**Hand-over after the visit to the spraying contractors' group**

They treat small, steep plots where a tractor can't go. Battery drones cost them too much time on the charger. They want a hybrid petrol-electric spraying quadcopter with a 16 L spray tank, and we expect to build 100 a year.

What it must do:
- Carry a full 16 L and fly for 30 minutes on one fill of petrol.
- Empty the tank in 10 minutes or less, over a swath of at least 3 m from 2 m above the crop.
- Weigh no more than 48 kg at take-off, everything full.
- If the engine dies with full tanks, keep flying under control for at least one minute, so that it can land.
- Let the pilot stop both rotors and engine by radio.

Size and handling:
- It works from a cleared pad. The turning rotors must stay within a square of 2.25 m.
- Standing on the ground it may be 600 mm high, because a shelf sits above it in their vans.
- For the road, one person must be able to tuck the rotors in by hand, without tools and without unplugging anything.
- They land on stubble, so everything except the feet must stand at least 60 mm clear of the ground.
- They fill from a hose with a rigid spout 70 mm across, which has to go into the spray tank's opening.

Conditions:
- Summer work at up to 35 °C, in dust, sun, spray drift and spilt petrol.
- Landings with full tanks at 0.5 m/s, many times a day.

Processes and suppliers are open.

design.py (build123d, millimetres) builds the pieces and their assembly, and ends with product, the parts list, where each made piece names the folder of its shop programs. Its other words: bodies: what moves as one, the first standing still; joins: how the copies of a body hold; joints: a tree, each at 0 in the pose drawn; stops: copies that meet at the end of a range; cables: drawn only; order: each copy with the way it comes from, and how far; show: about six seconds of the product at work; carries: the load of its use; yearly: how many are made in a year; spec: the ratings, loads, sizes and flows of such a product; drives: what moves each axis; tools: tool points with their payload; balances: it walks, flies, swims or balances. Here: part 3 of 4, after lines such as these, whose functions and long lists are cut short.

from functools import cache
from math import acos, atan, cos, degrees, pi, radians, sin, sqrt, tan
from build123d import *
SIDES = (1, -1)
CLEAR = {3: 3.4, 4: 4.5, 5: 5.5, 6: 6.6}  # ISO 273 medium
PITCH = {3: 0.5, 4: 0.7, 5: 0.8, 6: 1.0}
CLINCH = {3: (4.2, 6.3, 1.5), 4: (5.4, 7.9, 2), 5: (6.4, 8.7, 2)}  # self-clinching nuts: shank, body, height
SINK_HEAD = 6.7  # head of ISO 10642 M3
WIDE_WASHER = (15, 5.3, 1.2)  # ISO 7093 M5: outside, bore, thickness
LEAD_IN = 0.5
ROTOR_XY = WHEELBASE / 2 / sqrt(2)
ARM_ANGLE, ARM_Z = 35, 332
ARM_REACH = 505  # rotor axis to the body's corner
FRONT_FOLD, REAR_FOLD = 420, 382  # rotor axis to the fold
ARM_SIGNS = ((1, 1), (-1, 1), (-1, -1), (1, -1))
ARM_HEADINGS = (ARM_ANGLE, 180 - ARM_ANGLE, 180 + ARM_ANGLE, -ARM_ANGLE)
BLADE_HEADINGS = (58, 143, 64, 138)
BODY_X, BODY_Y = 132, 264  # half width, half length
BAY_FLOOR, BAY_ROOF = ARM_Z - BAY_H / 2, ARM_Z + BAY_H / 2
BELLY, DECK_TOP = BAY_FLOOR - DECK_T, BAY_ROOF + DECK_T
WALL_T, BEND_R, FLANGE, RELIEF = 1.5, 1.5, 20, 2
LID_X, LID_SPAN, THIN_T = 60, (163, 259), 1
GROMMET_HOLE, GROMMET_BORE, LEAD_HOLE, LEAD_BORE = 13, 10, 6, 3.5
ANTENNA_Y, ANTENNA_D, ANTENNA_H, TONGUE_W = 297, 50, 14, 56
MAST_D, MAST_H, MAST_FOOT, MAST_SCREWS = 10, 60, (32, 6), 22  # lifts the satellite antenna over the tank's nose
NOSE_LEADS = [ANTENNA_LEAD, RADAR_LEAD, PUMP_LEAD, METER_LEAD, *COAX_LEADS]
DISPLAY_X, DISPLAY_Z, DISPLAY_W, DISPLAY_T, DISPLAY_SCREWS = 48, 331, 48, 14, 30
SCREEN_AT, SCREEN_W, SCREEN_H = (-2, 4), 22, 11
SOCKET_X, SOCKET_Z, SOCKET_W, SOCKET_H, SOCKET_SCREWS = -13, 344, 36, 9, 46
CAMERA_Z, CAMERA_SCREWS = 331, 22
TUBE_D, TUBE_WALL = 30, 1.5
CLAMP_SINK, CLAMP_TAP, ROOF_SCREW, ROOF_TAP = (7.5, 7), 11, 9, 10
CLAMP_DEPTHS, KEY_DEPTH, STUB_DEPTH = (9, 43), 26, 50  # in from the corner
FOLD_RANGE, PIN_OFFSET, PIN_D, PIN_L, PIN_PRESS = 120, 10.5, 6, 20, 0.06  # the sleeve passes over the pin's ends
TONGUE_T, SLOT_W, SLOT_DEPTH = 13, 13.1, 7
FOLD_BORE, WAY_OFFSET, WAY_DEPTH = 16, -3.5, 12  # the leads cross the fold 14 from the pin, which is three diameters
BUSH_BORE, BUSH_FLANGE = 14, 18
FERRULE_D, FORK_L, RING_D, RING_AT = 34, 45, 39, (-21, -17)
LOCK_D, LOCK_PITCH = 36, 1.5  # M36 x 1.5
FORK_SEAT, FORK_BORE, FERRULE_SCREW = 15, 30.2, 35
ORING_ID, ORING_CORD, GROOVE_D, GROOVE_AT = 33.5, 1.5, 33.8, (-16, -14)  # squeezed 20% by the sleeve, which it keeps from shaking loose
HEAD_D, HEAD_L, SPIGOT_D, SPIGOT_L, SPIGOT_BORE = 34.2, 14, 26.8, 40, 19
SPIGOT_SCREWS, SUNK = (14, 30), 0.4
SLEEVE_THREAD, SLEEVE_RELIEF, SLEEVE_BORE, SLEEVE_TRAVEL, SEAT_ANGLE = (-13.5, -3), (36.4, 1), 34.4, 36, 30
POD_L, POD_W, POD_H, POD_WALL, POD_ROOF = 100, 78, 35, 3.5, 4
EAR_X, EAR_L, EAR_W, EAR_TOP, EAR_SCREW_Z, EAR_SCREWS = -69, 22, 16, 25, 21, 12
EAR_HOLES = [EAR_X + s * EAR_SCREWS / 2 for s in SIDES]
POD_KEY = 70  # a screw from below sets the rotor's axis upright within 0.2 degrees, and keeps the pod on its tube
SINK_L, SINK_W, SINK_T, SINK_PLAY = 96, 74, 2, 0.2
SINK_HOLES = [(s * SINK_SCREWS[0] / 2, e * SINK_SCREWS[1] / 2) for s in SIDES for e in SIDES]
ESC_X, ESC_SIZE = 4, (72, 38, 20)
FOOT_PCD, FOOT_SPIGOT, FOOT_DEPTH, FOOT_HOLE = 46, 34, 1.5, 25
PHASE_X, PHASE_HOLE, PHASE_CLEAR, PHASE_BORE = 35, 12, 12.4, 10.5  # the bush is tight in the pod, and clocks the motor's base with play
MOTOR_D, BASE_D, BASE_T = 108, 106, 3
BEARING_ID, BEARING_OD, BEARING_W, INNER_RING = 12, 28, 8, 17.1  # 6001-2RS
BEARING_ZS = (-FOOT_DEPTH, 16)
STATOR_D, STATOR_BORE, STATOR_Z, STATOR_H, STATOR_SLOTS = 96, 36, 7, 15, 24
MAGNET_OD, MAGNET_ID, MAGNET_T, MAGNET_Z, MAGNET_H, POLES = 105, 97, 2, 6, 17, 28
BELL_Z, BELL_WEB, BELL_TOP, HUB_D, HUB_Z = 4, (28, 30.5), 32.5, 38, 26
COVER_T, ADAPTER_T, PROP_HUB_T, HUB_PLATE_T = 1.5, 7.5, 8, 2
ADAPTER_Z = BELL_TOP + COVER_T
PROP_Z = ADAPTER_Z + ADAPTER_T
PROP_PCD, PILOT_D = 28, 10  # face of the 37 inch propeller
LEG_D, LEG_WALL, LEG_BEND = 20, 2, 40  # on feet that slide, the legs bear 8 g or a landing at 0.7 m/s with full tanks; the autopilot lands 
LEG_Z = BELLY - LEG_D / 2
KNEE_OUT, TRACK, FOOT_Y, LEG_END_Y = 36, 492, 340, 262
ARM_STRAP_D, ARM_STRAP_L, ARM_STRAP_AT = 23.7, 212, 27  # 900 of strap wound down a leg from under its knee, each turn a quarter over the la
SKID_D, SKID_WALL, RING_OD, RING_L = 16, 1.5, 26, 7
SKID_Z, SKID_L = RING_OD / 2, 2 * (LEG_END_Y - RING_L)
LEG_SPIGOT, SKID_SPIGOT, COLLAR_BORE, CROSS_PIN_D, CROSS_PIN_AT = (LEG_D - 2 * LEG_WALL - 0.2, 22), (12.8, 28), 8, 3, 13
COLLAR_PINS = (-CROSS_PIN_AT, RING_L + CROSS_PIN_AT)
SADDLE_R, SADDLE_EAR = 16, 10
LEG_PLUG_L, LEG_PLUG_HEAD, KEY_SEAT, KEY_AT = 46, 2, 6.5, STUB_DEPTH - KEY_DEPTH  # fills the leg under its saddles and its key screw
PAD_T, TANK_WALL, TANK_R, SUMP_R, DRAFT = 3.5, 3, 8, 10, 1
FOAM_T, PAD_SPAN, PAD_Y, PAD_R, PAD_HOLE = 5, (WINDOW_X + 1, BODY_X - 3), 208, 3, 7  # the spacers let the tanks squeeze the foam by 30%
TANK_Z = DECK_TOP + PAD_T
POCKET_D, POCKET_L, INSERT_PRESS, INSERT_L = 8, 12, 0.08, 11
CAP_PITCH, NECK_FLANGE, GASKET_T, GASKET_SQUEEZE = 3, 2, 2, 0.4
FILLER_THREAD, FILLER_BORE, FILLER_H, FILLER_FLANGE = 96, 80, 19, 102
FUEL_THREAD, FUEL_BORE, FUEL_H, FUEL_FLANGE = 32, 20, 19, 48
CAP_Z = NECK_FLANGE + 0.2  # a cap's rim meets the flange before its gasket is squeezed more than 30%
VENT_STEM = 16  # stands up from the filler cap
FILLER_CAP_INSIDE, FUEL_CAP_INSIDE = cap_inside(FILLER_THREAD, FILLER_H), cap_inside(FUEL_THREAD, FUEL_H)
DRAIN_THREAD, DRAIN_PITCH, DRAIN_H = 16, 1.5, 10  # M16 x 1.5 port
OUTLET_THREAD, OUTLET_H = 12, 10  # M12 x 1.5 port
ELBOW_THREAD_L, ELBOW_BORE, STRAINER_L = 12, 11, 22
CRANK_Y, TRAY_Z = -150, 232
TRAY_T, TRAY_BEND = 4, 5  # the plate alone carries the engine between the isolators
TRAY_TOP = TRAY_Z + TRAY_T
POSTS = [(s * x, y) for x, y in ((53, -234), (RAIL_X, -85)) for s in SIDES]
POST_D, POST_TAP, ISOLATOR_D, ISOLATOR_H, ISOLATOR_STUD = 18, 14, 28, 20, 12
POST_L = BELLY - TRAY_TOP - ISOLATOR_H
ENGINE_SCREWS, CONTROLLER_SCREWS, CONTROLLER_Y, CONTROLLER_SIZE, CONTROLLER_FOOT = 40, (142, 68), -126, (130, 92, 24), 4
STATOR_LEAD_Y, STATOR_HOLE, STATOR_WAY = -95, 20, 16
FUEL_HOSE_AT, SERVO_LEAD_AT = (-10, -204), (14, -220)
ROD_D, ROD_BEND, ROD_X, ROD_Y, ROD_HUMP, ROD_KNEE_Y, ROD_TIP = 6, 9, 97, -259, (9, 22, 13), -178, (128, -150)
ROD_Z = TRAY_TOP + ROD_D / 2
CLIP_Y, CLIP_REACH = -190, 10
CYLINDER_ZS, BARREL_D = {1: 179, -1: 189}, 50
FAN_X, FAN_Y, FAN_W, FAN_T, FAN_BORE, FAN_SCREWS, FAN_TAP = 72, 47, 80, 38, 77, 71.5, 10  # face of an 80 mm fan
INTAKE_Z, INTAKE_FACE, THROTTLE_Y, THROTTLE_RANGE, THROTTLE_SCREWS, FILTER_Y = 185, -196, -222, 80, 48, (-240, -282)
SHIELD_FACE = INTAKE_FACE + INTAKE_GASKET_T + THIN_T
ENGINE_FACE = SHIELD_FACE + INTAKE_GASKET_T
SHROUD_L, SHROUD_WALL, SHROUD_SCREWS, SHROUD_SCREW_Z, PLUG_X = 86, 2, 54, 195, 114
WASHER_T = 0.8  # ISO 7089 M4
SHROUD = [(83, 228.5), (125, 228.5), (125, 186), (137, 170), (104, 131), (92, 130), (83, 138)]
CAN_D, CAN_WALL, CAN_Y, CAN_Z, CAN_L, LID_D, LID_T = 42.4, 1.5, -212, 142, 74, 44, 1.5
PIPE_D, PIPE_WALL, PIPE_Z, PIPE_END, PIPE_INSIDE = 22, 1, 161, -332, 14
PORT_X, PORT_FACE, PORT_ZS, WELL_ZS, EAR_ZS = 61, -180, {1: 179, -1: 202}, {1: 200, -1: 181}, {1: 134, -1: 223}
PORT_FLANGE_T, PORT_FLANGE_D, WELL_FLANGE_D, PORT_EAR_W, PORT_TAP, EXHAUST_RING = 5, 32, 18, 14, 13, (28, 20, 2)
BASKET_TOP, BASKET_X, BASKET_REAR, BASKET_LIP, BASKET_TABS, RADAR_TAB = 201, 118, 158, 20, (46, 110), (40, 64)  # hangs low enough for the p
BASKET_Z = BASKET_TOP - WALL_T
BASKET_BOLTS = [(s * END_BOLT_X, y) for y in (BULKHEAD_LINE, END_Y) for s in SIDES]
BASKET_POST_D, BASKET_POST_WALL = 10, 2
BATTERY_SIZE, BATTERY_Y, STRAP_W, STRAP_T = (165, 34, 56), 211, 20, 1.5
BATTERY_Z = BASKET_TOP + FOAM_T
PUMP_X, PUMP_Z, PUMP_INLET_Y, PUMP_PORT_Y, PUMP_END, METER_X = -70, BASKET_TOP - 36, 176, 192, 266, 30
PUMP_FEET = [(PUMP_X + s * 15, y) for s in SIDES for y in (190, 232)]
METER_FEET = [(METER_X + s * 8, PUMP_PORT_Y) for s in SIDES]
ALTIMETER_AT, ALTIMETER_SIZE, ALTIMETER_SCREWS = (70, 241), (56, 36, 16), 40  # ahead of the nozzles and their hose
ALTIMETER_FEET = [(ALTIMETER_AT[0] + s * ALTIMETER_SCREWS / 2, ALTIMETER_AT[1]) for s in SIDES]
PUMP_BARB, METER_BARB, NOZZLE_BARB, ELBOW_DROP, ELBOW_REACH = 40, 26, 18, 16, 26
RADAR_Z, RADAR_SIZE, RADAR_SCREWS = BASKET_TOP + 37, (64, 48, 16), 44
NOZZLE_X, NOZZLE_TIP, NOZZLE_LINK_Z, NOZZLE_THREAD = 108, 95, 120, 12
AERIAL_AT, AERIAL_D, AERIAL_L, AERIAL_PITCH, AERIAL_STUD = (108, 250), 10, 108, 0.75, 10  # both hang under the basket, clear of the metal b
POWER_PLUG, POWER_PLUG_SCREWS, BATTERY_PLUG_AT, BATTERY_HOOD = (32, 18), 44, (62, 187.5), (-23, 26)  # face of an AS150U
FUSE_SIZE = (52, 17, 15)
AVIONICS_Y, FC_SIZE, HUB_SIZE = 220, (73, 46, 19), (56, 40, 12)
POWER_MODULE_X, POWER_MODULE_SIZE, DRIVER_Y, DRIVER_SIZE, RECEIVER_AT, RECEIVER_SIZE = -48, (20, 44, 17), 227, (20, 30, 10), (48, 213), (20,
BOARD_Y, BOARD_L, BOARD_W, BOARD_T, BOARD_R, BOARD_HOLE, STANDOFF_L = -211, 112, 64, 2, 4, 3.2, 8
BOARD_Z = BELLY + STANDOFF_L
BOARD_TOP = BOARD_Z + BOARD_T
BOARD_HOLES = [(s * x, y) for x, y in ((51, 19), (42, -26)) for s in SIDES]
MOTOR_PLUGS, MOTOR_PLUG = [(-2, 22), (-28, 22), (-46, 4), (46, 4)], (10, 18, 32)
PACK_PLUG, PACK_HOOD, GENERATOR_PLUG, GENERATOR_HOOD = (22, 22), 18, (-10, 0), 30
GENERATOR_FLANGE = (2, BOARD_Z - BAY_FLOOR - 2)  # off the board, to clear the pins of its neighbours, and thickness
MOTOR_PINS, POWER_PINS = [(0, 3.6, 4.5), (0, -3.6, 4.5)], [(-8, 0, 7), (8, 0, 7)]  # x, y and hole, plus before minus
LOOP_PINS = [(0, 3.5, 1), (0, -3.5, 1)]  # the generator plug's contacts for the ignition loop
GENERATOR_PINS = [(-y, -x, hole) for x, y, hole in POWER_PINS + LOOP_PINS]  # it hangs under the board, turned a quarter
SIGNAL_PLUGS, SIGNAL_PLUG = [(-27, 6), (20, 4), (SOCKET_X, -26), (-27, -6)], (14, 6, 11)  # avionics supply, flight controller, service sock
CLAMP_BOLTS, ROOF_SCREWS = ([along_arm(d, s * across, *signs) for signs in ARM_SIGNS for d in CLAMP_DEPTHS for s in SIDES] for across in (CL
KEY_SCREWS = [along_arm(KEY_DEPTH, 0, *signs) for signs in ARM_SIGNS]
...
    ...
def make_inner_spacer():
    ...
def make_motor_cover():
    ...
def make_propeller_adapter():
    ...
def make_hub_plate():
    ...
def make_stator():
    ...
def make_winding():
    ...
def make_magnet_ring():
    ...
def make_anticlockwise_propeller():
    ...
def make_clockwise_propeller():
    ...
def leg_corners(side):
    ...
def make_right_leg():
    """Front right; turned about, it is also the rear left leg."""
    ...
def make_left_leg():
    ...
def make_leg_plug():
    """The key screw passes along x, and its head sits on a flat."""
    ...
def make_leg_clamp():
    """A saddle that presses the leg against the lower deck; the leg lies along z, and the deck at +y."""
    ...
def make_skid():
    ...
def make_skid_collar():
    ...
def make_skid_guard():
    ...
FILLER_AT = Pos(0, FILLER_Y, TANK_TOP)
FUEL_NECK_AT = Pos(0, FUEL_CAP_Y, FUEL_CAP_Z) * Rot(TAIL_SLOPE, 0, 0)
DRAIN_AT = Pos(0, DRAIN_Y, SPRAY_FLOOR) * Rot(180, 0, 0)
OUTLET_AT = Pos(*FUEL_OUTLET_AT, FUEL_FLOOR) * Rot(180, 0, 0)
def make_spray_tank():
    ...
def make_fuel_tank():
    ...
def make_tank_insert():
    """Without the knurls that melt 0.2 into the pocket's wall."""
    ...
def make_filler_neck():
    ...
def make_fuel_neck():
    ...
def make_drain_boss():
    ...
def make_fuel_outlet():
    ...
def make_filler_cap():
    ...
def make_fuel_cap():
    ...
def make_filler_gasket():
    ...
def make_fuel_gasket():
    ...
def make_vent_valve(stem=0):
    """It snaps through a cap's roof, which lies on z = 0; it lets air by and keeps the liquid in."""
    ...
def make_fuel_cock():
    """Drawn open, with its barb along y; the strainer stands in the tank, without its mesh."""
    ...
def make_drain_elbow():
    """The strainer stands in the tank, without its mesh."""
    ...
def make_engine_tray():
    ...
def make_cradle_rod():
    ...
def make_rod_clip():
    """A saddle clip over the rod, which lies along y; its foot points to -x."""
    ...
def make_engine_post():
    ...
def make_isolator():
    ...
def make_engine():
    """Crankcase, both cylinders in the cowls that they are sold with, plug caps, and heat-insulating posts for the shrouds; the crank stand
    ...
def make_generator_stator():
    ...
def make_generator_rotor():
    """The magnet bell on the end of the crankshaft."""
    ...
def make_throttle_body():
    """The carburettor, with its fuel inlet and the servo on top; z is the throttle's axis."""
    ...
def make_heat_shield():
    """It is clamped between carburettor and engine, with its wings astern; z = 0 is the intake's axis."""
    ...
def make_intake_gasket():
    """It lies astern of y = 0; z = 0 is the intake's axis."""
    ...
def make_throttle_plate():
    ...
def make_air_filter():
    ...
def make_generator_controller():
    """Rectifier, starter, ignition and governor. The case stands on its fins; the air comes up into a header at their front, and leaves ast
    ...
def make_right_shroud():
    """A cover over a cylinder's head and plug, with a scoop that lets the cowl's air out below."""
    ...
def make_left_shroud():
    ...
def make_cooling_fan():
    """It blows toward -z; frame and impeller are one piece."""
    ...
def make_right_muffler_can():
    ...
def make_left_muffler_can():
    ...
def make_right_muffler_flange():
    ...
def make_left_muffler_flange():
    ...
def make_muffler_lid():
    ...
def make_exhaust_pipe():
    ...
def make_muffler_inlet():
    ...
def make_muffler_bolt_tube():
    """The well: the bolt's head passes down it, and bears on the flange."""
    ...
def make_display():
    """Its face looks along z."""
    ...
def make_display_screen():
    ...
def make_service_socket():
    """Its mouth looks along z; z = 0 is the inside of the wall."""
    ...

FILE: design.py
# ================================================================ nose equipment
def make_battery_basket():
    bend = WALL_T + BEND_R
    with BuildPart() as part:
        with BuildSketch() as plan:
            with Locations((0, BASKET_REAR + bend + 2)):
                Rectangle(2 * BASKET_X, BODY_Y - BASKET_REAR - 2 * bend - 2, align=(Align.CENTER, Align.MIN))
            fillet(plan.vertices().group_by(Axis.Y)[0], 5)
            with Locations((0, BASKET_REAR)):
                Rectangle(2 * (BASKET_TABS[0] - RELIEF), 2 * bend + 2, align=(Align.CENTER, Align.MIN))
            holes(BASKET_BOLTS, CLEAR[5])
            holes(PUMP_FEET, CLEAR[4])
            holes(METER_FEET + ALTIMETER_FEET, CLEAR[3])
            holes(NOZZLES, NOZZLE_THREAD + 0.5)
            holes(AERIALS, CLEAR[6])
            with Locations((0, BATTERY_Y)):
                with Locations(*[(0, s * (BATTERY_SIZE[1] + 1)) for s in SIDES], *[Pos(s * (BATTERY_SIZE[0] / 2 + 1), 0) * Rot(0, 0, 90) for s in SIDES]):
                    SlotOverall(STRAP_W + 4, 3, mode=Mode.SUBTRACT)
        extrude(amount=WALL_T)
        lip = [(BASKET_REAR, BASKET_LIP), (BASKET_REAR, 0), (BASKET_REAR + bend + 2, 0)]
        for x in (BASKET_TABS[0], -BASKET_TABS[1]):
            extrude(folded_section(lip, WALL_T, BEND_R, Plane.YZ.offset(x)), amount=BASKET_TABS[1] - BASKET_TABS[0], dir=(1, 0, 0))
        extrude(folded_section([(BODY_Y - bend - 2, 0), (BODY_Y, 0), (BODY_Y, BASKET_LIP)], WALL_T, BEND_R, Plane.YZ), amount=BASKET_X, both=True)
        with BuildSketch(Plane.XZ.offset(-BODY_Y)) as tab:
            with Locations((0, BASKET_LIP)):
                Rectangle(2 * RADAR_TAB[0], RADAR_TAB[1] - BASKET_LIP, align=(Align.CENTER, Align.MIN))
            fillet(tab.vertices().group_by(Axis.Y)[-1], 6)
            holes([(s * RADAR_SCREWS / 2, RADAR_Z - BASKET_Z) for s in SIDES], CLEAR[3])
        extrude(amount=WALL_T)
    return part.part


def make_basket_post():
    return tube(BASKET_POST_D, BASKET_POST_WALL, BELLY - BASKET_TOP)


def make_battery_pad():
    with BuildPart() as part:
        with BuildSketch():
            with Locations((0, BATTERY_Y)):
                RectangleRounded(BATTERY_SIZE[0], 2 * BATTERY_SIZE[1], 4)
        extrude(amount=FOAM_T)
    return part.part


def case(length, width, height, radius=3):
    """The case of a bought unit, standing on z = 0."""
    with BuildPart() as part:
        block((-length / 2, length / 2), (-width / 2, width / 2), (0, height), radius)
        chamfer(part.faces().sort_by(Axis.Z)[-1].edges(), min(radius / 2, 1))
    return part.part


def make_battery():
    return case(*BATTERY_SIZE)


def strap(plane, span, crossed):
    """A loop round the batteries and through the basket; the second passes over the first."""
    height = WALL_T + FOAM_T + BATTERY_SIZE[2]
    with BuildPart() as part:
        with BuildSketch(plane):
            with Locations((0, height / 2)):
                for more, mode in ((2 * STRAP_T, Mode.ADD), (0, Mode.SUBTRACT)):
                    Rectangle(span + more, height + more, mode=mode)
                    if crossed:
                        Rectangle(STRAP_W + more, height + 2 * STRAP_T + more, mode=mode)
        extrude(amount=STRAP_W / 2, both=True)
    return part.part


def make_battery_strap():
    return strap(Plane.YZ, 2 * BATTERY_SIZE[1], crossed=False)


def make_long_strap():
    return strap(Plane.XZ, BATTERY_SIZE[0], crossed=True)


def plug_flange(z, thickness, hole):
    """The flange by which a panel socket is screwed to the lower deck, in the part that is being built."""
    block((-POWER_PLUG_SCREWS / 2 - 4, POWER_PLUG_SCREWS / 2 + 4), (-POWER_PLUG[1] / 2, POWER_PLUG[1] / 2), (z, z + thickness), 3)
    for s in SIDES:
        bore((s * POWER_PLUG_SCREWS / 2, 0, z), (0, 0, 1), hole, thickness)


def make_battery_plug():
    """Panel socket and plug, each with an angled hood; z = 0 is the floor of the bay."""
    x, y = POWER_PLUG[0] / 2, POWER_PLUG[1] / 2
    with BuildPart() as part:
        block((-x, x), (-y, y), BATTERY_HOOD, 2)
        plug_flange(0, 2, CLEAR[3])
    return part.part


def make_battery_fuse():
    return case(*FUSE_SIZE)


def make_pump():
    with BuildPart() as part:
        block((PUMP_X - 26, PUMP_X + 26), (164, 208), (PUMP_Z - 26, PUMP_Z + 26), 6)
        rod((PUMP_X, 208, PUMP_Z), (0, 1, 0), 46, PUMP_END - 208)
        rod((PUMP_X, PUMP_INLET_Y, PUMP_Z), (0, 0, -1), 10, PUMP_BARB)
        rod((PUMP_X, PUMP_PORT_Y, PUMP_Z), (1, 0, 0), 10, PUMP_BARB)
        for x, y in PUMP_FEET:
            rod((x, y, BASKET_Z), (0, 0, -1), 10, BASKET_Z - PUMP_Z)
            bore((x, y, BASKET_Z), (0, 0, -1), 4, 10)
    return part.part


def make_flow_meter():
    with BuildPart() as part:
        block((METER_X - 16, METER_X + 16), (PUMP_PORT_Y - 12, PUMP_PORT_Y + 12), (PUMP_Z - 14, PUMP_Z + 14), 8)
        block((METER_X - 12, METER_X + 12), (PUMP_PORT_Y - 4, PUMP_PORT_Y + 4), (PUMP_Z, BASKET_Z), 3)
        rod((METER_X - METER_BARB, PUMP_PORT_Y, PUMP_Z), (1, 0, 0), 10, 2 * METER_BARB)
        for x, y in METER_FEET:
            bore((x, y, BASKET_Z), (0, 0, -1), 3, 9)
    return part.part


def nozzle(barbs):
    """A fan nozzle on its stem, which hangs from z = 0."""
    tip = NOZZLE_TIP - BASKET_Z
    with BuildPart() as part:
        revolve(half_section([(8, tip), (12, tip + 5), (22, tip + 5), (22, tip + 16), (14, tip + 18), (14, -5), (20, -5), (20, 0), (NOZZLE_THREAD, 0), (NOZZLE_THREAD, 10)]), Axis.Z)
        for z, way in barbs:
            rod((0, 0, z - BASKET_Z), way, 8, NOZZLE_BARB)
            bore((0, 0, z - BASKET_Z), way, 5, NOZZLE_BARB)
        bore((0, 0, tip + 3), (0, 0, 1), 6, PUMP_Z - NOZZLE_TIP)
        bore((0, 0, tip), (0, 0, 1), 1.5, 4)
    return part.part


def make_through_nozzle():
    return nozzle([(PUMP_Z, (-1, 0, 0)), (NOZZLE_LINK_Z, (-1, 0, 0))])


def make_end_nozzle():
    return nozzle([(NOZZLE_LINK_Z, (1, 0, 0))])


def sensor(length, width, height, screws):
    """A sealed sensor that looks along z, with two M3 holes in its back."""
    with BuildPart() as part:
        add(case(length, width, height, 5))
        for s in SIDES:
            bore((s * screws / 2, 0, 0), (0, 0, 1), 3, 9)
    return part.part


def make_height_radar():
    return sensor(*ALTIMETER_SIZE, ALTIMETER_SCREWS)


def make_obstacle_radar():
    return sensor(*RADAR_SIZE, RADAR_SCREWS)


def make_camera():
    with BuildPart() as part:
        add(sensor(32, 26, 22, CAMERA_SCREWS))
        rod((0, 0, 22), (0, 0, 1), 15, 9)
    return part.part


def make_satellite_antenna():
    """Its lead runs down the mast."""
    with BuildPart() as part:
        rod((0, 0, MAST_H), (0, 0, 1), ANTENNA_D, ANTENNA_H)
        fillet(part.edges().sort_by(Axis.Z)[-1], 7)
        rod((0, 0, 0), (0, 0, 1), MAST_D, MAST_H)
        rod((0, 0, 0), (0, 0, 1), *MAST_FOOT)
        for s in SIDES:
            bore((s * MAST_SCREWS / 2, 0, 0), (0, 0, 1), 3, MAST_FOOT[1])
    return part.part


def make_radio_aerial():
    """It hangs from z = 0."""
    return turned([(AERIAL_D - 4, -AERIAL_L), (AERIAL_D - 2, 2 - AERIAL_L), (AERIAL_D, -20), (AERIAL_D, 0), (6, 0), (6, AERIAL_STUD)])


def make_flight_controller():
    return case(*FC_SIZE)


def make_can_hub():
    return case(*HUB_SIZE)


def make_power_module():
    return case(*POWER_MODULE_SIZE)


def make_pump_driver():
    return case(*DRIVER_SIZE)


def make_receiver():
    return case(*RECEIVER_SIZE)

def make_distribution_board():
    with BuildPart() as part:
        with BuildSketch():
            RectangleRounded(BOARD_L, BOARD_W, BOARD_R)
            holes(BOARD_HOLES, BOARD_HOLE)
            for plugs, pins in ((MOTOR_PLUGS, MOTOR_PINS), ([PACK_PLUG], POWER_PINS), ([GENERATOR_PLUG], GENERATOR_PINS)):
                for dx, dy, hole in pins:
                    holes([(x + dx, y + dy) for x, y in plugs], hole)
        extrude(amount=BOARD_T)
    return part.part


def power_plug(length, width, height, pins):
    """A socket with its plug, and the pins that are soldered into the board."""
    with BuildPart() as part:
        add(case(length, width, height, 2))
        for x, y, hole in pins:
            rod((x, y, 0), (0, 0, -1), hole - 0.2, BOARD_T + 1)
    return part.part


def make_motor_plug():
    return power_plug(*MOTOR_PLUG, MOTOR_PINS)


def make_pack_plug():
    return power_plug(*POWER_PLUG, PACK_HOOD, POWER_PINS)


def make_generator_plug():
    """Its flange is screwed to the lower deck, so the pull of the leads doesn't reach the solder."""
    with BuildPart() as part:
        add(power_plug(*POWER_PLUG, GENERATOR_HOOD, POWER_PINS + LOOP_PINS))
        plug_flange(*GENERATOR_FLANGE, 3)
    return part.part


def make_signal_plug():
    return case(*SIGNAL_PLUG, 1)


# ================================================================ standard parts
def screw(d, length, head, key):
    """Shank down from z = 0; head: its outline as (diameter, height)."""
    with BuildPart() as part:
        revolve(half_section([(0.8 * d, -length), (d, 0.1 * d - length), *head]), Axis.Z)
        with BuildSketch(Plane.XY.offset(head[-1][1])):
            RegularPolygon(key / 2, 6, major_radius=False)
        extrude(amount=-0.35 * d, mode=Mode.SUBTRACT)
    return part.part


@cache
def cap_screw(d, length):
    head, key = {3: (5.5, 2.5), 4: (7, 3), 5: (8.5, 4), 6: (10, 5)}[d]
    return screw(d, length, [(d, 0), (head, 0), (head, 0.9 * d), (0.9 * head, d)], key)


@cache
def button_screw(d, length):
    head, key = {3: (5.7, 2), 4: (7.6, 2.5), 6: (10.5, 4)}[d]
    return screw(d, length, [(d, 0), (head, 0), (head, 0.08 * d), (0.9 * head, 0.22 * d), (0.45 * head, 0.55 * d)], key)


@cache
def countersunk_screw(length):
    return screw(3, length, [(3, (3 - SINK_HEAD) / 2), (SINK_HEAD, 0)], 2)


@cache
def clinch_nut(d):
    shank, body, height = CLINCH[d]
    return turned([(shank, -0.9), (shank, 0), (body, 0), (body, height)], d)


def thin_nut(d, flats, height):
    with BuildPart() as part:
        with BuildSketch():
            RegularPolygon(flats / 2, 6, major_radius=False)
            Circle(d / 2, mode=Mode.SUBTRACT)
        extrude(amount=height)
    return part.part


def grommet(sheet, hole=GROMMET_HOLE, inside=GROMMET_BORE):
    """In a sheet that lies on z = 0."""
    return turned([(hole + 3, -1.5), (hole + 3, 0), (hole, 0), (hole, sheet), (hole + 3, sheet), (hole + 3, sheet + 1.5)], inside)


def lead_bush(hole, inside, length, flange):
    """It lines a bore below z = 0."""
    return turned([(hole - 0.6, -length), (hole, LEAD_IN - length), (hole, 0), *[(flange, 0), (flange, 1)] * bool(flange)], inside)


def make_sleeve_ring():
    with BuildPart() as part:
        Torus((ORING_ID + ORING_CORD) / 2, ORING_CORD / 2)
    return part.part


def ring(outside, inside, length):
    return tube(outside, (outside - inside) / 2, length)


def pin(d, length):
    return turned([(0.8 * d, 0), (d, 0.1 * d), (d, length - 0.1 * d), (0.8 * d, length)])


# ================================================================ places
def facing(point, way):
    """The place of a screw or a turned piece whose z points along `way`."""
    return Plane(point, z_dir=way).location


def standing(points, z):
    return [Pos(x, y, z) for x, y in points]


def hanging(points, z):
    return [Pos(x, y, z) * Rot(180, 0, 0) for x, y in points]


def each(frames, *places):
    return [frame * place for frame in frames for place in places or [Location()]]


def placed(shape, places):
    return [place * shape for place in places]


TAILWARD, NOSEWARD = Rot(90, 0, 0), Rot(-90, 0, 0)
ARMS = [Pos(sx * ROTOR_XY, sy * ROTOR_XY, ARM_Z) * Rot(0, 0, h) for (sx, sy), h in zip(ARM_SIGNS, ARM_HEADINGS)]  # x outward
# All four arms fold clockwise. The fork is inboard on the front arms and outboard on the rear ones.
FOLDS = each(ARMS[:2], Pos(-FRONT_FOLD, 0, 0) * Rot(180, 0, 0)) + each(ARMS[2:], Pos(-REAR_FOLD, 0, 0) * Rot(0, 0, 180))
IN_FORK, ON_TONGUE = Pos(-FORK_SEAT, 0, 0) * Rot(0, -90, 0), Pos(HEAD_L, 0, 0) * Rot(0, 90, 0)
MOTORS = each(ARMS, Pos(0, 0, POD_H / 2))
ROTORS = [Pos(motor.position) * Rot(0, 0, h) for motor, h in zip(MOTORS, BLADE_HEADINGS)]
CLAMP_STATIONS = each(ARMS, *[Pos(-ARM_REACH - d, 0, 0) for d in CLAMP_DEPTHS])
JAW_UP = Plane.YZ.location
SKID_ENDS = [Pos(sx * TRACK / 2, sy * SKID_L / 2, SKID_Z) * Rot(-sy * 90, 0, 0) for sx, sy in ARM_SIGNS]
CRANK = Pos(0, CRANK_Y, 0)
THROTTLE = Pos(0, THROTTLE_Y, INTAKE_Z)
MUFFLERS = [Pos(s * PORT_X, CAN_Y, 0) for s in SIDES]
SHROUD_SEATS = [facing((s * SHROUD[1][0], CRANK_Y + e * SHROUD_SCREWS / 2, SHROUD_SCREW_Z), (s, 0, 0)) for s in SIDES for e in SIDES]
FANS = [Pos(s * FAN_X, CRANK_Y + FAN_Y, z) * NOSEWARD for s, z in CYLINDER_ZS.items()]
CAP_SEATS = [FILLER_AT * Pos(0, 0, CAP_Z), FUEL_NECK_AT * Pos(0, 0, CAP_Z)]
COCK_AT = OUTLET_AT * Pos(0, 0, OUTLET_H)
DISPLAY = Pos(DISPLAY_X, -BODY_Y, DISPLAY_Z) * TAILWARD
BOTH_ENDS = [Location(), Rot(0, 0, 180)]
ARM_STRAPS = each(BOTH_ENDS, *[facing(knee + (foot - knee).normalized() * ARM_STRAP_AT, foot - knee) for knee, foot in ([Vector(c) for c in leg_corners(s)[1:3]] for s in SIDES)])  # on the straight of the legs


def on_board(points):
    return standing([(x, BOARD_Y + y) for x, y in points], BOARD_TOP)


if __name__ == "__main__":
    assembly = Compound(children=[
        Pos(0, 0, BELLY) * make_lower_deck(),  # Lower deck-1
        Pos(0, 0, BAY_ROOF) * make_upper_deck(),  # Upper deck-1
        Pos(0, 0, ARM_Z) * make_right_wall(),  # Right wall-1
        Pos(0, 0, ARM_Z) * Rot(0, 180, 0) * make_left_wall(),  # Left wall-1
        Pos(0, 0, ARM_Z) * make_nose_wall(),  # Nose wall-1
        Pos(0, 0, ARM_Z) * Rot(0, 0, 180) * make_tail_wall(),  # Tail wall-1
        *placed(make_bulkhead(), each(BOTH_ENDS[::-1], Pos(0, 0, ARM_Z))),  # Bulkhead
        *placed(make_hatch_lid(), each(BOTH_ENDS, Pos(0, 0, DECK_TOP))),  # Hatch lid
        *placed(clinch_nut(3), standing(WALL_SCREWS, BAY_FLOOR + WALL_T) + hanging(WALL_SCREWS, BAY_ROOF - WALL_T)),  # Wall nut
        *placed(button_screw(3, 6), hanging(WALL_SCREWS, BELLY) + standing(RIM_SCREWS, DECK_TOP)),  # Wall screw
        *placed(button_screw(3, 8), standing(LID_SCREWS, DECK_TOP + THIN_T)),  # Lid screw
        *placed(make_arm_saddle(), each(CLAMP_STATIONS, Rot(180, 0, 0) * JAW_UP)),  # Arm saddle
        *placed(make_arm_clamp(), each(CLAMP_STATIONS, JAW_UP)),  # Arm clamp
        *placed(make_leg_clamp(), each(CLAMP_STATIONS, Pos(0, 0, LEG_Z - ARM_Z) * JAW_UP)),  # Leg clamp
        *placed(cap_screw(4, 30), standing(CLAMP_BOLTS, BAY_ROOF - CLAMP_SINK[1])),  # Clamp bolt
        *placed(cap_screw(4, 30), hanging(CLAMP_BOLTS, LEG_Z - SADDLE_EAR)),  # Leg bolt
        *placed(button_screw(4, 10), standing(ROOF_SCREWS, DECK_TOP)),  # Roof screw
        *placed(make_leg_plug(), each(ARMS, Pos(-ARM_REACH - STUB_DEPTH, 0, LEG_Z - ARM_Z) * Rot(0, 90, 0))),  # Leg plug
        *placed(cap_screw(4, 35), hanging(KEY_SCREWS, LEG_Z - KEY_SEAT)),  # Key screw
        *placed(clinch_nut(4), standing(KEY_SCREWS, BAY_FLOOR)),  # Key nut
        *placed(make_right_leg(), BOTH_ENDS),  # Right leg
        *placed(make_left_leg(), BOTH_ENDS),  # Left leg
        *placed(make_skid(), [Pos(s * TRACK / 2, SKID_L / 2, SKID_Z) * TAILWARD for s in SIDES]),  # Skid
        *placed(make_skid_collar(), SKID_ENDS),  # Skid collar
        *placed(pin(CROSS_PIN_D, SKID_D - 2), each(SKID_ENDS, facing((1 - SKID_D / 2, 0, COLLAR_PINS[0]), (1, 0, 0)))),  # Skid pin
        *placed(pin(CROSS_PIN_D, LEG_D), each(SKID_ENDS, facing((-LEG_D / 2, 0, COLLAR_PINS[1]), (1, 0, 0)))),  # Leg pin
        *placed(make_skid_guard(), [Pos(s * TRACK / 2, -SKID_L / 2, SKID_Z) * NOSEWARD for s in SIDES]),  # Skid guard
        *placed(ring(ARM_STRAP_D, LEG_D, ARM_STRAP_L), ARM_STRAPS),  # Arm strap
        *placed(make_front_stub(), each(FOLDS[:2], IN_FORK)),  # Front stub
        *placed(make_rear_stub(), each(FOLDS[2:], ON_TONGUE)),  # Rear stub
        *placed(make_front_arm_tube(), each(FOLDS[:2], ON_TONGUE)),  # Front arm tube
        *placed(make_rear_arm_tube(), each(FOLDS[2:], IN_FORK)),  # Rear arm tube
        *placed(make_fold_fork(), FOLDS),  # Fold fork
        *placed(make_fold_tongue(), FOLDS),  # Fold tongue
        *placed(make_lock_sleeve(), FOLDS),  # Lock sleeve
        *placed(pin(PIN_D + PIN_PRESS, PIN_L), each(FOLDS, Pos(0, PIN_OFFSET, -PIN_L / 2))),  # Fold pin
        *placed(make_sleeve_ring(), each(FOLDS, facing((sum(GROOVE_AT) / 2, 0, 0), (1, 0, 0)))),  # Sleeve ring
        *placed(lead_bush(FOLD_BORE, BUSH_BORE, FORK_SEAT - SLOT_DEPTH, BUSH_FLANGE), each(FOLDS, Pos(0, WAY_OFFSET, 0) * IN_FORK)),  # Fork bush
        *placed(lead_bush(FOLD_BORE, BUSH_BORE, WAY_DEPTH, 0), each(FOLDS, facing((0, WAY_OFFSET, 0), (-1, 0, 0)))),  # Tongue bush
        *placed(button_screw(3, 5), each(FOLDS, *[facing((-FERRULE_SCREW, s * FERRULE_D / 2, 0), (0, s, 0)) for s in SIDES])),  # Ferrule screw
        *placed(countersunk_screw(6), each(FOLDS, *[facing((HEAD_L + x, s * (TUBE_D / 2 - SUNK), 0), (0, s, 0)) for s in SIDES for x in SPIGOT_SCREWS])),  # Spigot screw
        *placed(make_motor_pod(), ARMS),  # Motor pod
        *placed(cap_screw(3, 16), each(ARMS, *[facing((x, EAR_W / 2, EAR_SCREW_Z), (0, 1, 0)) for x in EAR_HOLES])),  # Pod screw
        *placed(button_screw(4, 6), each(ARMS, *hanging([(-POD_KEY, 0)], -POD_H / 2))),  # Pod key
        *placed(make_heat_sink(), each(ARMS, Pos(0, 0, -POD_H / 2))),  # Heat sink
        *placed(button_screw(3, 8), each(ARMS, *hanging(SINK_HOLES, -POD_H / 2))),  # Sink screw
        *placed(make_speed_controller(), each(ARMS, Pos(ESC_X, 0, SINK_T - POD_H / 2))),  # Speed controller
        *placed(make_motor_base(), MOTORS),  # Motor base
        *placed(cap_screw(4, 10), each(MOTORS, *hanging(circle_of(FOOT_PCD, 4), -POD_ROOF))),  # Motor screw
        *placed(lead_bush(PHASE_HOLE, PHASE_BORE, POD_ROOF + BASE_T, PHASE_HOLE + 2), each(MOTORS, *hanging([(PHASE_X, 0)], -POD_ROOF))),  # Phase bush
        *placed(make_stator(), each(MOTORS, Pos(0, 0, STATOR_Z))),  # Stator
        *placed(make_winding(), each(MOTORS, Pos(0, 0, STATOR_Z))),  # Winding
        *placed(ring(BEARING_OD, INNER_RING + 0.1, BEARING_W), each(MOTORS, *[Pos(0, 0, z) for z in BEARING_ZS])),  # Bearing outer ring
        *placed(ring(INNER_RING, BEARING_ID, BEARING_W), each(MOTORS, *[Pos(0, 0, z) for z in BEARING_ZS])),  # Bearing inner ring
        *placed(make_outer_spacer(), each(MOTORS, Pos(0, 0, BEARING_ZS[0] + BEARING_W))),  # Outer spacer
        *placed(make_inner_spacer(), each(MOTORS, Pos(0, 0, BEARING_ZS[0] + BEARING_W))),  # Inner spacer
        *placed(make_motor_shaft(), ROTORS),  # Motor shaft
        *placed(ring(*WIDE_WASHER), each(ROTORS, Pos(0, 0, -FOOT_DEPTH - WIDE_WASHER[2]))),  # Shaft washer
        *placed(cap_screw(5, 12), each(ROTORS, *hanging([(0, 0)], -FOOT_DEPTH - WIDE_WASHER[2]))),  # Shaft screw
        *placed(make_motor_bell(), ROTORS),  # Motor bell
        *placed(make_magnet_ring(), each(ROTORS, Pos(0, 0, MAGNET_Z))),  # Magnet ring
        *placed(make_motor_cover(), each(ROTORS, Pos(0, 0, BELL_TOP))),  # Motor cover
        *placed(make_propeller_adapter(), each(ROTORS, Pos(0, 0, ADAPTER_Z))),  # Propeller adapter
        *placed(make_anticlockwise_propeller(), each(ROTORS[0::2], Pos(0, 0, PROP_Z))),  # Anticlockwise propeller
        *placed(make_clockwise_propeller(), each(ROTORS[1::2], Pos(0, 0, PROP_Z))),  # Clockwise propeller
        *placed(make_hub_plate(), each(ROTORS, Pos(0, 0, PROP_Z + PROP_HUB_T))),  # Hub plate
        *placed(cap_screw(4, 25), each(ROTORS, *standing(circle_of(PROP_PCD, 4), PROP_Z + PROP_HUB_T + HUB_PLATE_T))),  # Propeller screw
        Location() * make_spray_tank(),  # Spray tank-1
        Location() * make_fuel_tank(),  # Fuel tank-1
        FILLER_AT * make_filler_neck(),  # Filler neck-1
        FILLER_AT * Pos(0, 0, FILLER_H - GASKET_SQUEEZE) * make_filler_gasket(),  # Filler gasket-1
        CAP_SEATS[0] * make_filler_cap(),  # Filler cap-1
        CAP_SEATS[0] * Pos(0, 0, FILLER_CAP_INSIDE[-1][1]) * make_vent_valve(VENT_STEM),  # Filler vent-1
        FUEL_NECK_AT * make_fuel_neck(),  # Fuel neck-1
        FUEL_NECK_AT * Pos(0, 0, FUEL_H - GASKET_SQUEEZE) * make_fuel_gasket(),  # Fuel gasket-1
        CAP_SEATS[1] * make_fuel_cap(),  # Fuel cap-1
        CAP_SEATS[1] * Pos(0, 0, FUEL_CAP_INSIDE[-1][1]) * make_vent_valve(),  # Fuel vent-1
        DRAIN_AT * make_drain_boss(),  # Drain boss-1
        DRAIN_AT * Pos(0, 0, DRAIN_H) * make_drain_elbow(),  # Drain elbow-1
        OUTLET_AT * make_fuel_outlet(),  # Fuel outlet-1
        COCK_AT * make_fuel_cock(),  # Fuel cock-1
        *placed(make_tank_insert(), standing(TANK_BOLTS, TANK_Z)),  # Tank insert
        *placed(make_tank_spacer(), standing(TANK_BOLTS, BAY_FLOOR)),  # Tank spacer
        *placed(make_tank_pad(), [Pos(0, 0, DECK_TOP), Pos(0, 0, DECK_TOP + FOAM_T) * Rot(0, 180, 0)]),  # Tank pad
        *placed(ring(*WIDE_WASHER), hanging(TANK_BOLTS, BELLY)),  # Tank washer
        *placed(cap_screw(5, 70), hanging(TANK_BOLTS, BELLY - WIDE_WASHER[2])),  # Tank bolt
        *placed(make_engine_post(), standing(POSTS, BELLY - POST_L)),  # Engine post
        *placed(button_screw(6, 12), standing(POSTS[:2], BAY_FLOOR) + standing(POSTS[2:], BAY_FLOOR + WALL_T)),  # Post screw
        *placed(make_isolator(), standing(POSTS, TRAY_TOP)),  # Isolator
        *placed(cap_screw(6, 12), hanging(POSTS, TRAY_Z)),  # Isolator screw
        Pos(0, 0, TRAY_Z) * make_engine_tray(),  # Engine tray-1
        *placed(clinch_nut(4), hanging(CONTROLLER_FEET + CLIP_SCREWS, TRAY_Z)),  # Tray nut
        *placed(grommet(TRAY_T), standing([FUEL_HOSE_AT, SERVO_LEAD_AT], TRAY_Z)),  # Tray grommet
        Pos(0, STATOR_LEAD_Y, TRAY_Z) * grommet(TRAY_T, STATOR_HOLE, STATOR_WAY),  # Phase grommet-1
        Location() * make_cradle_rod(),  # Cradle rod-1
        *placed(make_rod_clip(), [Pos(s * ROD_X, CLIP_Y, ROD_Z) * Rot(0, 0, 90 - s * 90) for s in SIDES]),  # Rod clip
        *placed(button_screw(4, 8), standing(CLIP_SCREWS, TRAY_TOP + 1.2)),  # Clip screw
        CRANK * make_engine(),  # Engine-1
        CRANK * make_generator_stator(),  # Generator stator-1
        CRANK * make_generator_rotor(),  # Generator rotor-1
        *placed(button_screw(6, 16), standing(ENGINE_FEET, TRAY_TOP)),  # Engine screw
        Pos(0, 0, INTAKE_Z) * make_heat_shield(),  # Heat shield-1
        *placed(make_intake_gasket(), [Pos(0, y, INTAKE_Z) for y in (ENGINE_FACE, SHIELD_FACE - THIN_T)]),  # Intake gasket
        THROTTLE * make_throttle_body(),  # Throttle body-1
        THROTTLE * make_throttle_plate(),  # Throttle plate-1
        *placed(cap_screw(5, 16), [facing((s * THROTTLE_SCREWS / 2, INTAKE_FACE - 5, INTAKE_Z), (0, -1, 0)) for s in SIDES]),  # Throttle screw
        Pos(0, FILTER_Y[0], INTAKE_Z) * TAILWARD * make_air_filter(),  # Air filter-1
        Pos(0, CONTROLLER_Y, TRAY_TOP) * make_generator_controller(),  # Generator controller-1
        *placed(button_screw(4, 10), standing(CONTROLLER_FEET, TRAY_TOP + CONTROLLER_FOOT)),  # Controller screw
        CRANK * make_right_shroud(),  # Right shroud-1
        CRANK * make_left_shroud(),  # Left shroud-1
        *placed(ring(9, 4.3, WASHER_T), SHROUD_SEATS),  # Shroud washer
        *placed(cap_screw(4, 10), each(SHROUD_SEATS, Pos(0, 0, WASHER_T))),  # Shroud screw
        *placed(make_cooling_fan(), FANS),  # Cooling fan
        *placed(cap_screw(4, 45), each(FANS, *standing(FAN_HOLES, FAN_T))),  # Fan screw
        *placed(ring(*EXHAUST_RING), [Pos(s * PORT_X, PORT_FACE, z) * NOSEWARD for s, z in PORT_ZS.items()]),  # Exhaust ring
        MUFFLERS[0] * Pos(0, 0, CAN_Z) * make_right_muffler_can(),  # Right muffler can-1
        MUFFLERS[1] * Pos(0, 0, CAN_Z) * make_left_muffler_can(),  # Left muffler can-1
        Pos(PORT_X, PORT_FACE, 0) * TAILWARD * make_right_muffler_flange(),  # Right muffler flange-1
        Pos(-PORT_X, PORT_FACE, 0) * TAILWARD * make_left_muffler_flange(),  # Left muffler flange-1
        *placed(make_muffler_lid(), each(MUFFLERS, Pos(0, 0, CAN_Z - LID_T), Pos(0, 0, CAN_Z + CAN_L))),  # Muffler lid
        *placed(make_exhaust_pipe(), each(MUFFLERS, Pos(0, -PIPE_INSIDE, PIPE_Z) * TAILWARD)),  # Exhaust pipe
        *placed(make_muffler_inlet(), [m * Pos(0, PIPE_INSIDE, PORT_ZS[s]) * NOSEWARD for m, s in zip(MUFFLERS, SIDES)]),  # Muffler inlet
        *placed(make_muffler_bolt_tube(), [Pos(s * PORT_X, PORT_FACE - PORT_FLANGE_T, z) * TAILWARD for s, z in WELL_ZS.items()]),  # Muffler bolt tube
        *placed(cap_screw(5, 16), [Pos(x, PORT_FACE - PORT_FLANGE_T, z) * TAILWARD for x, z in PORT_BOLTS]),  # Muffler bolt
        DISPLAY * make_display(),  # Display-1
        DISPLAY * Pos(*SCREEN_AT, DISPLAY_T - 1) * make_display_screen(),  # Display screen-1
        *placed(button_screw(3, 6), [Pos(DISPLAY_X + s * DISPLAY_SCREWS / 2, WALL_T - BODY_Y, DISPLAY_Z) * NOSEWARD for s in SIDES]),  # Display screw
        Pos(SOCKET_X, WALL_T - BODY_Y, SOCKET_Z) * TAILWARD * make_service_socket(),  # Service socket-1
        *placed(button_screw(3, 6), [Pos(SOCKET_X + s * SOCKET_SCREWS / 2, -BODY_Y, SOCKET_Z) * TAILWARD for s in SIDES]),  # Socket screw
        Pos(0, BOARD_Y, BOARD_Z) * make_distribution_board(),  # Distribution board-1
        *placed(ring(CLINCH[3][0], 3, STANDOFF_L), standing(STANDOFFS, BELLY)),  # Standoff
        *placed(button_screw(3, 6), standing(STANDOFFS, BOARD_TOP)),  # Board screw
        *placed(make_motor_plug(), on_board(MOTOR_PLUGS)),  # Motor plug
        *placed(make_pack_plug(), on_board([PACK_PLUG])),  # Pack plug
        *placed(make_signal_plug(), on_board(SIGNAL_PLUGS)),  # Signal plug
        Pos(*GENERATOR_AT, BOARD_Z) * Rot(0, 0, -90) * Rot(180, 0, 0) * make_generator_plug(),  # Generator plug-1
        *placed(button_screw(3, 6), hanging(GENERATOR_SCREWS, BELLY)),  # Generator screw
        Pos(0, AVIONICS_Y, BAY_FLOOR) * make_flight_controller(),  # Flight controller-1
        Pos(0, AVIONICS_Y, BAY_FLOOR + FC_SIZE[2]) * make_can_hub(),  # CAN hub-1
        Pos(POWER_MODULE_X, AVIONICS_Y, BAY_FLOOR) * make_power_module(),  # Power module-1
        Pos(POWER_MODULE_X, DRIVER_Y, BAY_FLOOR + POWER_MODULE_SIZE[2]) * make_pump_driver(),  # Pump driver-1
        Pos(*RECEIVER_AT, BAY_FLOOR) * make_receiver(),  # Receiver-1
        *placed(make_radio_aerial(), standing(AERIALS, BASKET_Z)),  # Radio aerial
        *placed(thin_nut(6, 10, 3.2), standing(AERIALS, BASKET_TOP)),  # Aerial nut
        Pos(0, ANTENNA_Y, DECK_TOP) * make_satellite_antenna(),  # Satellite antenna-1
        *placed(button_screw(3, 6), hanging(MAST_FEET, BAY_ROOF)),  # Mast screw
        *placed(grommet(WALL_T, LEAD_HOLE, LEAD_BORE), [Pos(x, BODY_Y, z) * TAILWARD for x, z in NOSE_LEADS]),  # Nose grommet
        Pos(0, BODY_Y, CAMERA_Z) * NOSEWARD * make_camera(),  # Camera-1
        *placed(button_screw(3, 8), [Pos(s * CAMERA_SCREWS / 2, BODY_Y - WALL_T, CAMERA_Z) * TAILWARD for s in SIDES]),  # Camera screw
        *placed(make_battery_plug(), standing(BATTERY_PLUGS, BAY_FLOOR)),  # Battery plug
        Pos(0, BATTERY_PLUG_AT[1], BAY_FLOOR) * make_battery_fuse(),  # Battery fuse-1
        *placed(button_screw(3, 6), standing(PLUG_SCREWS, BAY_FLOOR + 2)),  # Plug screw
        *placed(clinch_nut(3), hanging(PLUG_SCREWS, BELLY)),  # Plug nut
        Pos(0, 0, BASKET_Z) * make_battery_basket(),  # Battery basket-1
        *placed(make_basket_post(), standing(BASKET_BOLTS, BASKET_TOP)),  # Basket post
        *placed(cap_screw(5, 110), hanging(BASKET_BOLTS, BASKET_Z)),  # Basket bolt
        *placed(clinch_nut(5), standing(BASKET_BOLTS, BAY_FLOOR + WALL_T)),  # Basket nut
        Pos(0, 0, BASKET_TOP) * make_battery_pad(),  # Battery pad-1
        *placed(make_battery(), [Pos(0, BATTERY_Y - s * BATTERY_SIZE[1] / 2, BATTERY_Z) for s in SIDES]),  # Battery
        Pos(0, BATTERY_Y, BASKET_Z) * make_battery_strap(),  # Battery strap-1
        Pos(0, BATTERY_Y, BASKET_Z) * make_long_strap(),  # Long strap-1
        Location() * make_pump(),  # Pump-1
        *placed(button_screw(4, 10), standing(PUMP_FEET, BASKET_TOP)),  # Pump screw
        Location() * make_flow_meter(),  # Flow meter-1

        Pos(*ALTIMETER_AT, BASKET_Z) * Rot(180, 0, 0) * make_height_radar(),  # Height radar-1
        *placed(button_screw(3, 8), standing(METER_FEET + ALTIMETER_FEET, BASKET_TOP)),  # Sensor screw
        Pos(0, BODY_Y, RADAR_Z) * NOSEWARD * make_obstacle_radar(),  # Obstacle radar-1
        *placed(button_screw(3, 8), [Pos(s * RADAR_SCREWS / 2, BODY_Y - WALL_T, RADAR_Z) * TAILWARD for s in SIDES]),  # Radar screw
        Pos(*NOZZLES[0], BASKET_Z) * make_through_nozzle(),  # Through nozzle-1
        Pos(*NOZZLES[1], BASKET_Z) * make_end_nozzle(),  # End nozzle-1
        *placed(thin_nut(NOZZLE_THREAD, 18, 6), standing(NOZZLES, BASKET_TOP)),  # Nozzle nut
    ])


# ================================================================ the product
def copies(piece, *numbers):
    return [f"{piece}-{n}" for n in numbers]


def first(piece, count, skip=0):
    return copies(piece, *range(skip + 1, skip + count + 1))


def of_arm(k, piece, count=1):
    """The copies of a piece that belong to arm k."""
    return first(piece, count, k * count)


def arm_parts(k):
    """The stub, the outer tube and the propeller of arm k."""
    end = "Front" if k < 2 else "Rear"
    return f"{end} stub-{k % 2 + 1}", f"{end} arm tube-{k % 2 + 1}", f"{'Clockwise' if k % 2 else 'Anticlockwise'} propeller-{k // 2 + 1}"


def point(frame, x=0, y=0, z=0):
    return [round(v, 3) for v in (frame * Pos(x, y, z)).position]


def way(frame, x=0, y=0, z=0):
    return [round(v, 5) for v in (frame * Pos(x, y, z)).position - frame.position]


def made(material, finish, **more):
    return {"material": material, "finish": finish, **more}


def bought(name, finish, grams, **more):
    return {"bought": name, "finish": finish, "grams": grams, **more}


def standard(name, finish="blackened steel"):
    return {"bought": name, "finish": finish}


def thread(male, d, start, direction, length, pitch=None):
    return {"male": male, "d": d, "pitch": pitch or PITCH[d], "from": list(start), "to": list(Vector(start) + Vector(direction) * length)}


def tapped(d, starts, direction, length):
    return [thread(False, d, start, direction, length) for start in starts]


def back_holes(spacing, depth):
    return tapped(3, [(s * spacing / 2, 0, 0) for s in SIDES], (0, 0, 1), depth)


X, Y, Z = Vector(1, 0, 0), Vector(0, 1, 0), Vector(0, 0, 1)
BAR, SHEET = "aluminium 6061-T6", "aluminium 5052-H32"
BLACK, BRIGHT, PLASTIC, RUBBER, WHITE, STEEL = "#1c1c1e anodised aluminium", "aluminium", "black plastic", "black rubber", "#e9ebf8 plastic", "stainless steel"
MOTOR_KIT = "frameless outrunner motor 9615, 95 rpm/V, 14S, 1.3 kW continuous, 3.4 kW peak"
ENGINE_UNIT = "124 cc two-stroke opposed twin with brushless starter motor and generator in one, cooling cowls and bleed stacks; gives the bus 5.3 kW continuous, 6 kW peak"
THROTTLE_UNIT, DISPLAY_UNIT = "24 mm diaphragm carburettor with pulse pump and throttle servo, 7.4 V, 0.9 N m", "generator display with start and stop keys, 12 V 1 W"

PIECES = {
    "Lower deck": made(BAR, BLACK), "Upper deck": made(BAR, BLACK),
    "Right wall": made(SHEET, BLACK), "Left wall": made(SHEET, BLACK), "Nose wall": made(SHEET, BLACK), "Tail wall": made(SHEET, BLACK),
    "Arm clamp": made(BAR, BLACK), "Leg clamp": made(BAR, BLACK), "Leg plug": made(BAR, BLACK), "Right leg": made(BAR, BLACK), "Left leg": made(BAR, BLACK),
    "Skid": made(BAR, "#4a4c50 anodised aluminium"), "Skid collar": made(BAR, "#a3241c anodised aluminium"),
    "Front stub": made(BAR, BLACK), "Rear stub": made(BAR, BLACK), "Front arm tube": made(BAR, BLACK), "Rear arm tube": made(BAR, BLACK),
    "Fold fork": made("aluminium 7075-T6", BLACK, threads=[thread(True, LOCK_D, (0, 0, 0), -X, -GROOVE_AT[1], LOCK_PITCH)]),
    "Fold tongue": made("aluminium 7075-T6", BLACK),
    "Lock sleeve": made(BAR, "#2c2c2e anodised aluminium", threads=[thread(False, LOCK_D, (SLEEVE_THREAD[0], 0, 0), X, SLEEVE_THREAD[1] - SLEEVE_THREAD[0], LOCK_PITCH)]),
    "Motor pod": made(BAR, BLACK), "Heat sink": made(BAR, BRIGHT), "Motor base": made(BAR, BLACK), "Motor bell": made(BAR, BLACK),
    "Motor shaft": made("stainless steel 303", STEEL), "Outer spacer": made(BAR, BRIGHT), "Inner spacer": made(BAR, BRIGHT),
    "Motor cover": made(BAR, "#34363a anodised aluminium"), "Propeller adapter": made(BAR, BRIGHT), "Hub plate": made(BAR, BLACK),
    "Spray tank": made("HDPE", WHITE), "Fuel tank": made("HDPE", WHITE),
    "Filler neck": made("HDPE", WHITE, threads=[thread(True, FILLER_THREAD, (0, 0, FILLER_H), -Z, FILLER_H - NECK_FLANGE - 5, CAP_PITCH)]),
    "Fuel neck": made("HDPE", WHITE, threads=[thread(True, FUEL_THREAD, (0, 0, FUEL_H), -Z, FUEL_H - NECK_FLANGE - 5, CAP_PITCH)]),
    "Filler cap": made("PP", "#f0f0e8 plastic", threads=[thread(False, FILLER_THREAD, (0, 0, 0), Z, FILLER_CAP_INSIDE[2][1], CAP_PITCH)]),
    "Fuel cap": made("acetal (POM)", PLASTIC, threads=[thread(False, FUEL_THREAD, (0, 0, 0), Z, FUEL_CAP_INSIDE[2][1], CAP_PITCH)]),
    "Drain boss": made("HDPE", WHITE, threads=[thread(False, DRAIN_THREAD, (0, 0, DRAIN_H), -Z, DRAIN_H + TANK_WALL, DRAIN_PITCH)]),
    "Fuel outlet": made("HDPE", WHITE, threads=[thread(False, OUTLET_THREAD, (0, 0, OUTLET_H), -Z, OUTLET_H + TANK_WALL, DRAIN_PITCH)]), "Tank spacer": made(BAR, BRIGHT),
    "Engine post": made(BAR, BLACK), "Engine tray": made(SHEET, "#303234 anodised aluminium"), "Cradle rod": made(BAR, BRIGHT),
    "Right shroud": made("PA12", PLASTIC), "Left shroud": made("PA12", PLASTIC),
    "Right muffler can": made(BAR, BRIGHT), "Left muffler can": made(BAR, BRIGHT), "Muffler lid": made(BAR, BRIGHT), "Exhaust pipe": made(BAR, BRIGHT),
    "Muffler inlet": made(BAR, BRIGHT), "Muffler bolt tube": made(BAR, BRIGHT),
    "Battery basket": made(SHEET, BLACK), "Basket post": made(BAR, BLACK), "Battery pad": made("foam", "black foam"),
    "Distribution board": made("FR4", "black plastic"),
    "Bulkhead": made(SHEET, BLACK), "Hatch lid": made(BAR, BLACK), "Arm saddle": made(BAR, BLACK), "Tank pad": made("foam", "black foam"),
    "Heat shield": made(SHEET, BLACK), "Right muffler flange": made(BAR, BRIGHT), "Left muffler flange": made(BAR, BRIGHT),
}
for name, piece in PIECES.items():
    piece["folder"] = name.lower().replace(" ", "_")

PIECES |= {
    "Stator": bought(MOTOR_KIT, "steel", 400, material="steel"), "Winding": bought(MOTOR_KIT, "copper", 170), "Magnet ring": bought(MOTOR_KIT + ", magnet ring", "steel", 150, material="steel"),
    "Bearing outer ring": standard("BEARING 6001", "steel"), "Bearing inner ring": standard("BEARING 6001", "steel"),
    "Speed controller": bought("potted speed controller 14S 100 A, with bullet sockets for supply, signal and phases", PLASTIC, 115),
    "Anticlockwise propeller": bought("carbon propeller 37 x 12.5 in, CCW", "#45494d paint", 190),
    "Clockwise propeller": bought("carbon propeller 37 x 12.5 in, CW", "#45494d paint", 190),
    "Engine": bought(ENGINE_UNIT, "#242424 paint", 3300, material="aluminium", threads=[
        *tapped(6, [(x, y - CRANK_Y, TRAY_Z) for x, y in ENGINE_FEET], -Z, 14),
        *tapped(5, [(x, PORT_FACE - CRANK_Y, z) for x, z in PORT_BOLTS], Y, PORT_TAP), *tapped(4, FAN_TAPS, -Y, FAN_TAP),
        *tapped(5, [(s * THROTTLE_SCREWS / 2, ENGINE_FACE - CRANK_Y, INTAKE_Z) for s in SIDES], Y, 12),
        *[thread(False, 4, (s * (SHROUD[1][0] - SHROUD_WALL), e * SHROUD_SCREWS / 2, SHROUD_SCREW_Z), X * -s, 12) for s in SIDES for e in SIDES]]),
    "Generator stator": bought(ENGINE_UNIT, "#1e1e1e paint", 1050), "Generator rotor": bought(ENGINE_UNIT, "#1e1e1e paint", 1000),
    "Throttle body": bought(THROTTLE_UNIT, "#2a2a2a paint", 190), "Throttle plate": bought(THROTTLE_UNIT, "brass", 10),
    "Cooling fan": bought("sealed fan 80 x 80 x 38, 36 to 60 V 58 W, 3.75 m3/min, 1.35 kPa", PLASTIC, 230),
    "Exhaust ring": bought("graphite exhaust ring 28 x 20 x 2.5, crushed to 2", "dark grey paint", 1),
    "Intake gasket": bought("petrol-proof fibre flange gasket 0.5 mm for the 24 mm carburettor, with pulse hole", "dark grey paint", 1),
    "Air filter": bought("foam air filter with clip for a 30 mm spigot", PLASTIC, 35),
    "Generator controller": bought("generator controller 58 V 120 A with heat sink, starter, ignition, run loop and overspeed cut", "#1c2430 paint", 620),
    "Display": bought(DISPLAY_UNIT, "#e6e4d0 plastic", 35, threads=back_holes(DISPLAY_SCREWS, 7)), "Display screen": bought(DISPLAY_UNIT, PLASTIC, 1),
    "Service socket": bought("panel socket, 5 ways, keyed, 3 A", "#8d887c paint", 10, threads=tapped(3, [(s * SOCKET_SCREWS / 2, 0, 0) for s in SIDES], -Z, 5)),
    "Isolator": bought("rubber isolator 28 x 20, M6 stud and M6 socket", RUBBER, 26, threads=[thread(True, 6, (0, 0, ISOLATOR_H), Z, ISOLATOR_STUD), thread(False, 6, (0, 0, 0), Z, 10)]),
    "Rod clip": bought("saddle clip for 6 mm rod", STEEL, 4, material="stainless steel"),
    "Skid guard": bought("ribbed rubber skid sleeve 15.5 x 26 x 100", RUBBER, 33, material="rubber"),
    "Filler gasket": bought("flat gasket 96 x 80 x 2", RUBBER, 5, material="rubber EPDM"), "Fuel gasket": bought("flat gasket 32 x 20 x 2", RUBBER, 1, material="rubber NBR"),
    "Filler vent": bought("snap-in two-way vent valve with a stem, for a 4 mm hole", "#f0ecd0 plastic", 0.6, material="rubber FKM"),
    "Fuel vent": bought("snap-in two-way vent valve for a 4 mm hole", RUBBER, 0.3, material="rubber FKM"),
    "Fuel cock": bought("swivel elbow fuel cock with strainer and seal, M12 x 1.5 to a barb for 4 mm hose", "brass", 28, threads=[thread(True, OUTLET_THREAD, (0, 0, 0), -Z, OUTLET_H, DRAIN_PITCH)]),
    "Sleeve ring": {**standard("ORING 33.5x1.5", RUBBER), "material": "rubber NBR"},
    "Tank insert": bought("knurled brass heat-set insert M5 x 11 for an 8 mm hole", "brass", 3, material="brass", threads=tapped(5, [(0, 0, 0)], Z, INSERT_L)),
    "Tray grommet": bought("grommet 13 x 10 for 4 mm sheet", RUBBER, 0.6, material="rubber FKM"), "Phase grommet": bought("grommet 20 x 16 for 4 mm sheet", RUBBER, 1.2, material="silicone"),
    "Nose grommet": bought("slit grommet 6 x 3.5 for 1.5 mm sheet", RUBBER, 0.2, material="rubber"),
    "Fork bush": bought("flanged cable bush 14 x 16 x 8", PLASTIC, 0.5, material="PA6"), "Tongue bush": bought("cable bush 14 x 16 x 12", PLASTIC, 0.6, material="PA6"),
    "Phase bush": bought("flanged cable bush 10.5 x 12 x 7", PLASTIC, 0.3, material="PA6"),
    "Drain elbow": bought("push-in swivel elbow with seal and strainer, M16 x 1.5 to 12 mm hose", PLASTIC, 22, threads=[thread(True, DRAIN_THREAD, (0, 0, 0), -Z, ELBOW_THREAD_L, DRAIN_PITCH)]),
    "Pump": bought("brushless diaphragm pump 14S 60 W, 5 L/min", PLASTIC, 390, threads=tapped(4, [(x, y, BASKET_Z) for x, y in PUMP_FEET], -Z, 10)),
    "Flow meter": bought("turbine flow meter 5 V, 0.3 to 6 L/min", PLASTIC, 35, threads=tapped(3, [(x, y, BASKET_Z) for x, y in METER_FEET], -Z, 9)),
    "Through nozzle": bought("spray nozzle 110-03 with anti-drip valve on a stem, two barbs", PLASTIC, 35, threads=[thread(True, NOZZLE_THREAD, (0, 0, 0), Z, 10, 1.5)]),
    "End nozzle": bought("spray nozzle 110-03 with anti-drip valve on a stem, one barb", PLASTIC, 33, threads=[thread(True, NOZZLE_THREAD, (0, 0, 0), Z, 10, 1.5)]),
    "Battery": bought("lithium polymer battery 7S 4500 mAh 45C with protection and thermistor", "#23324a plastic", 750),
    "Battery strap": bought("hook-and-loop strap 20 x 350", "black fabric", 10, material="fabric"),
    "Long strap": bought("hook-and-loop strap 20 x 550", "black fabric", 15, material="fabric"),
    "Arm strap": bought("back-to-back hook-and-loop strap 20 x 900", "red fabric", 25, material="fabric"),
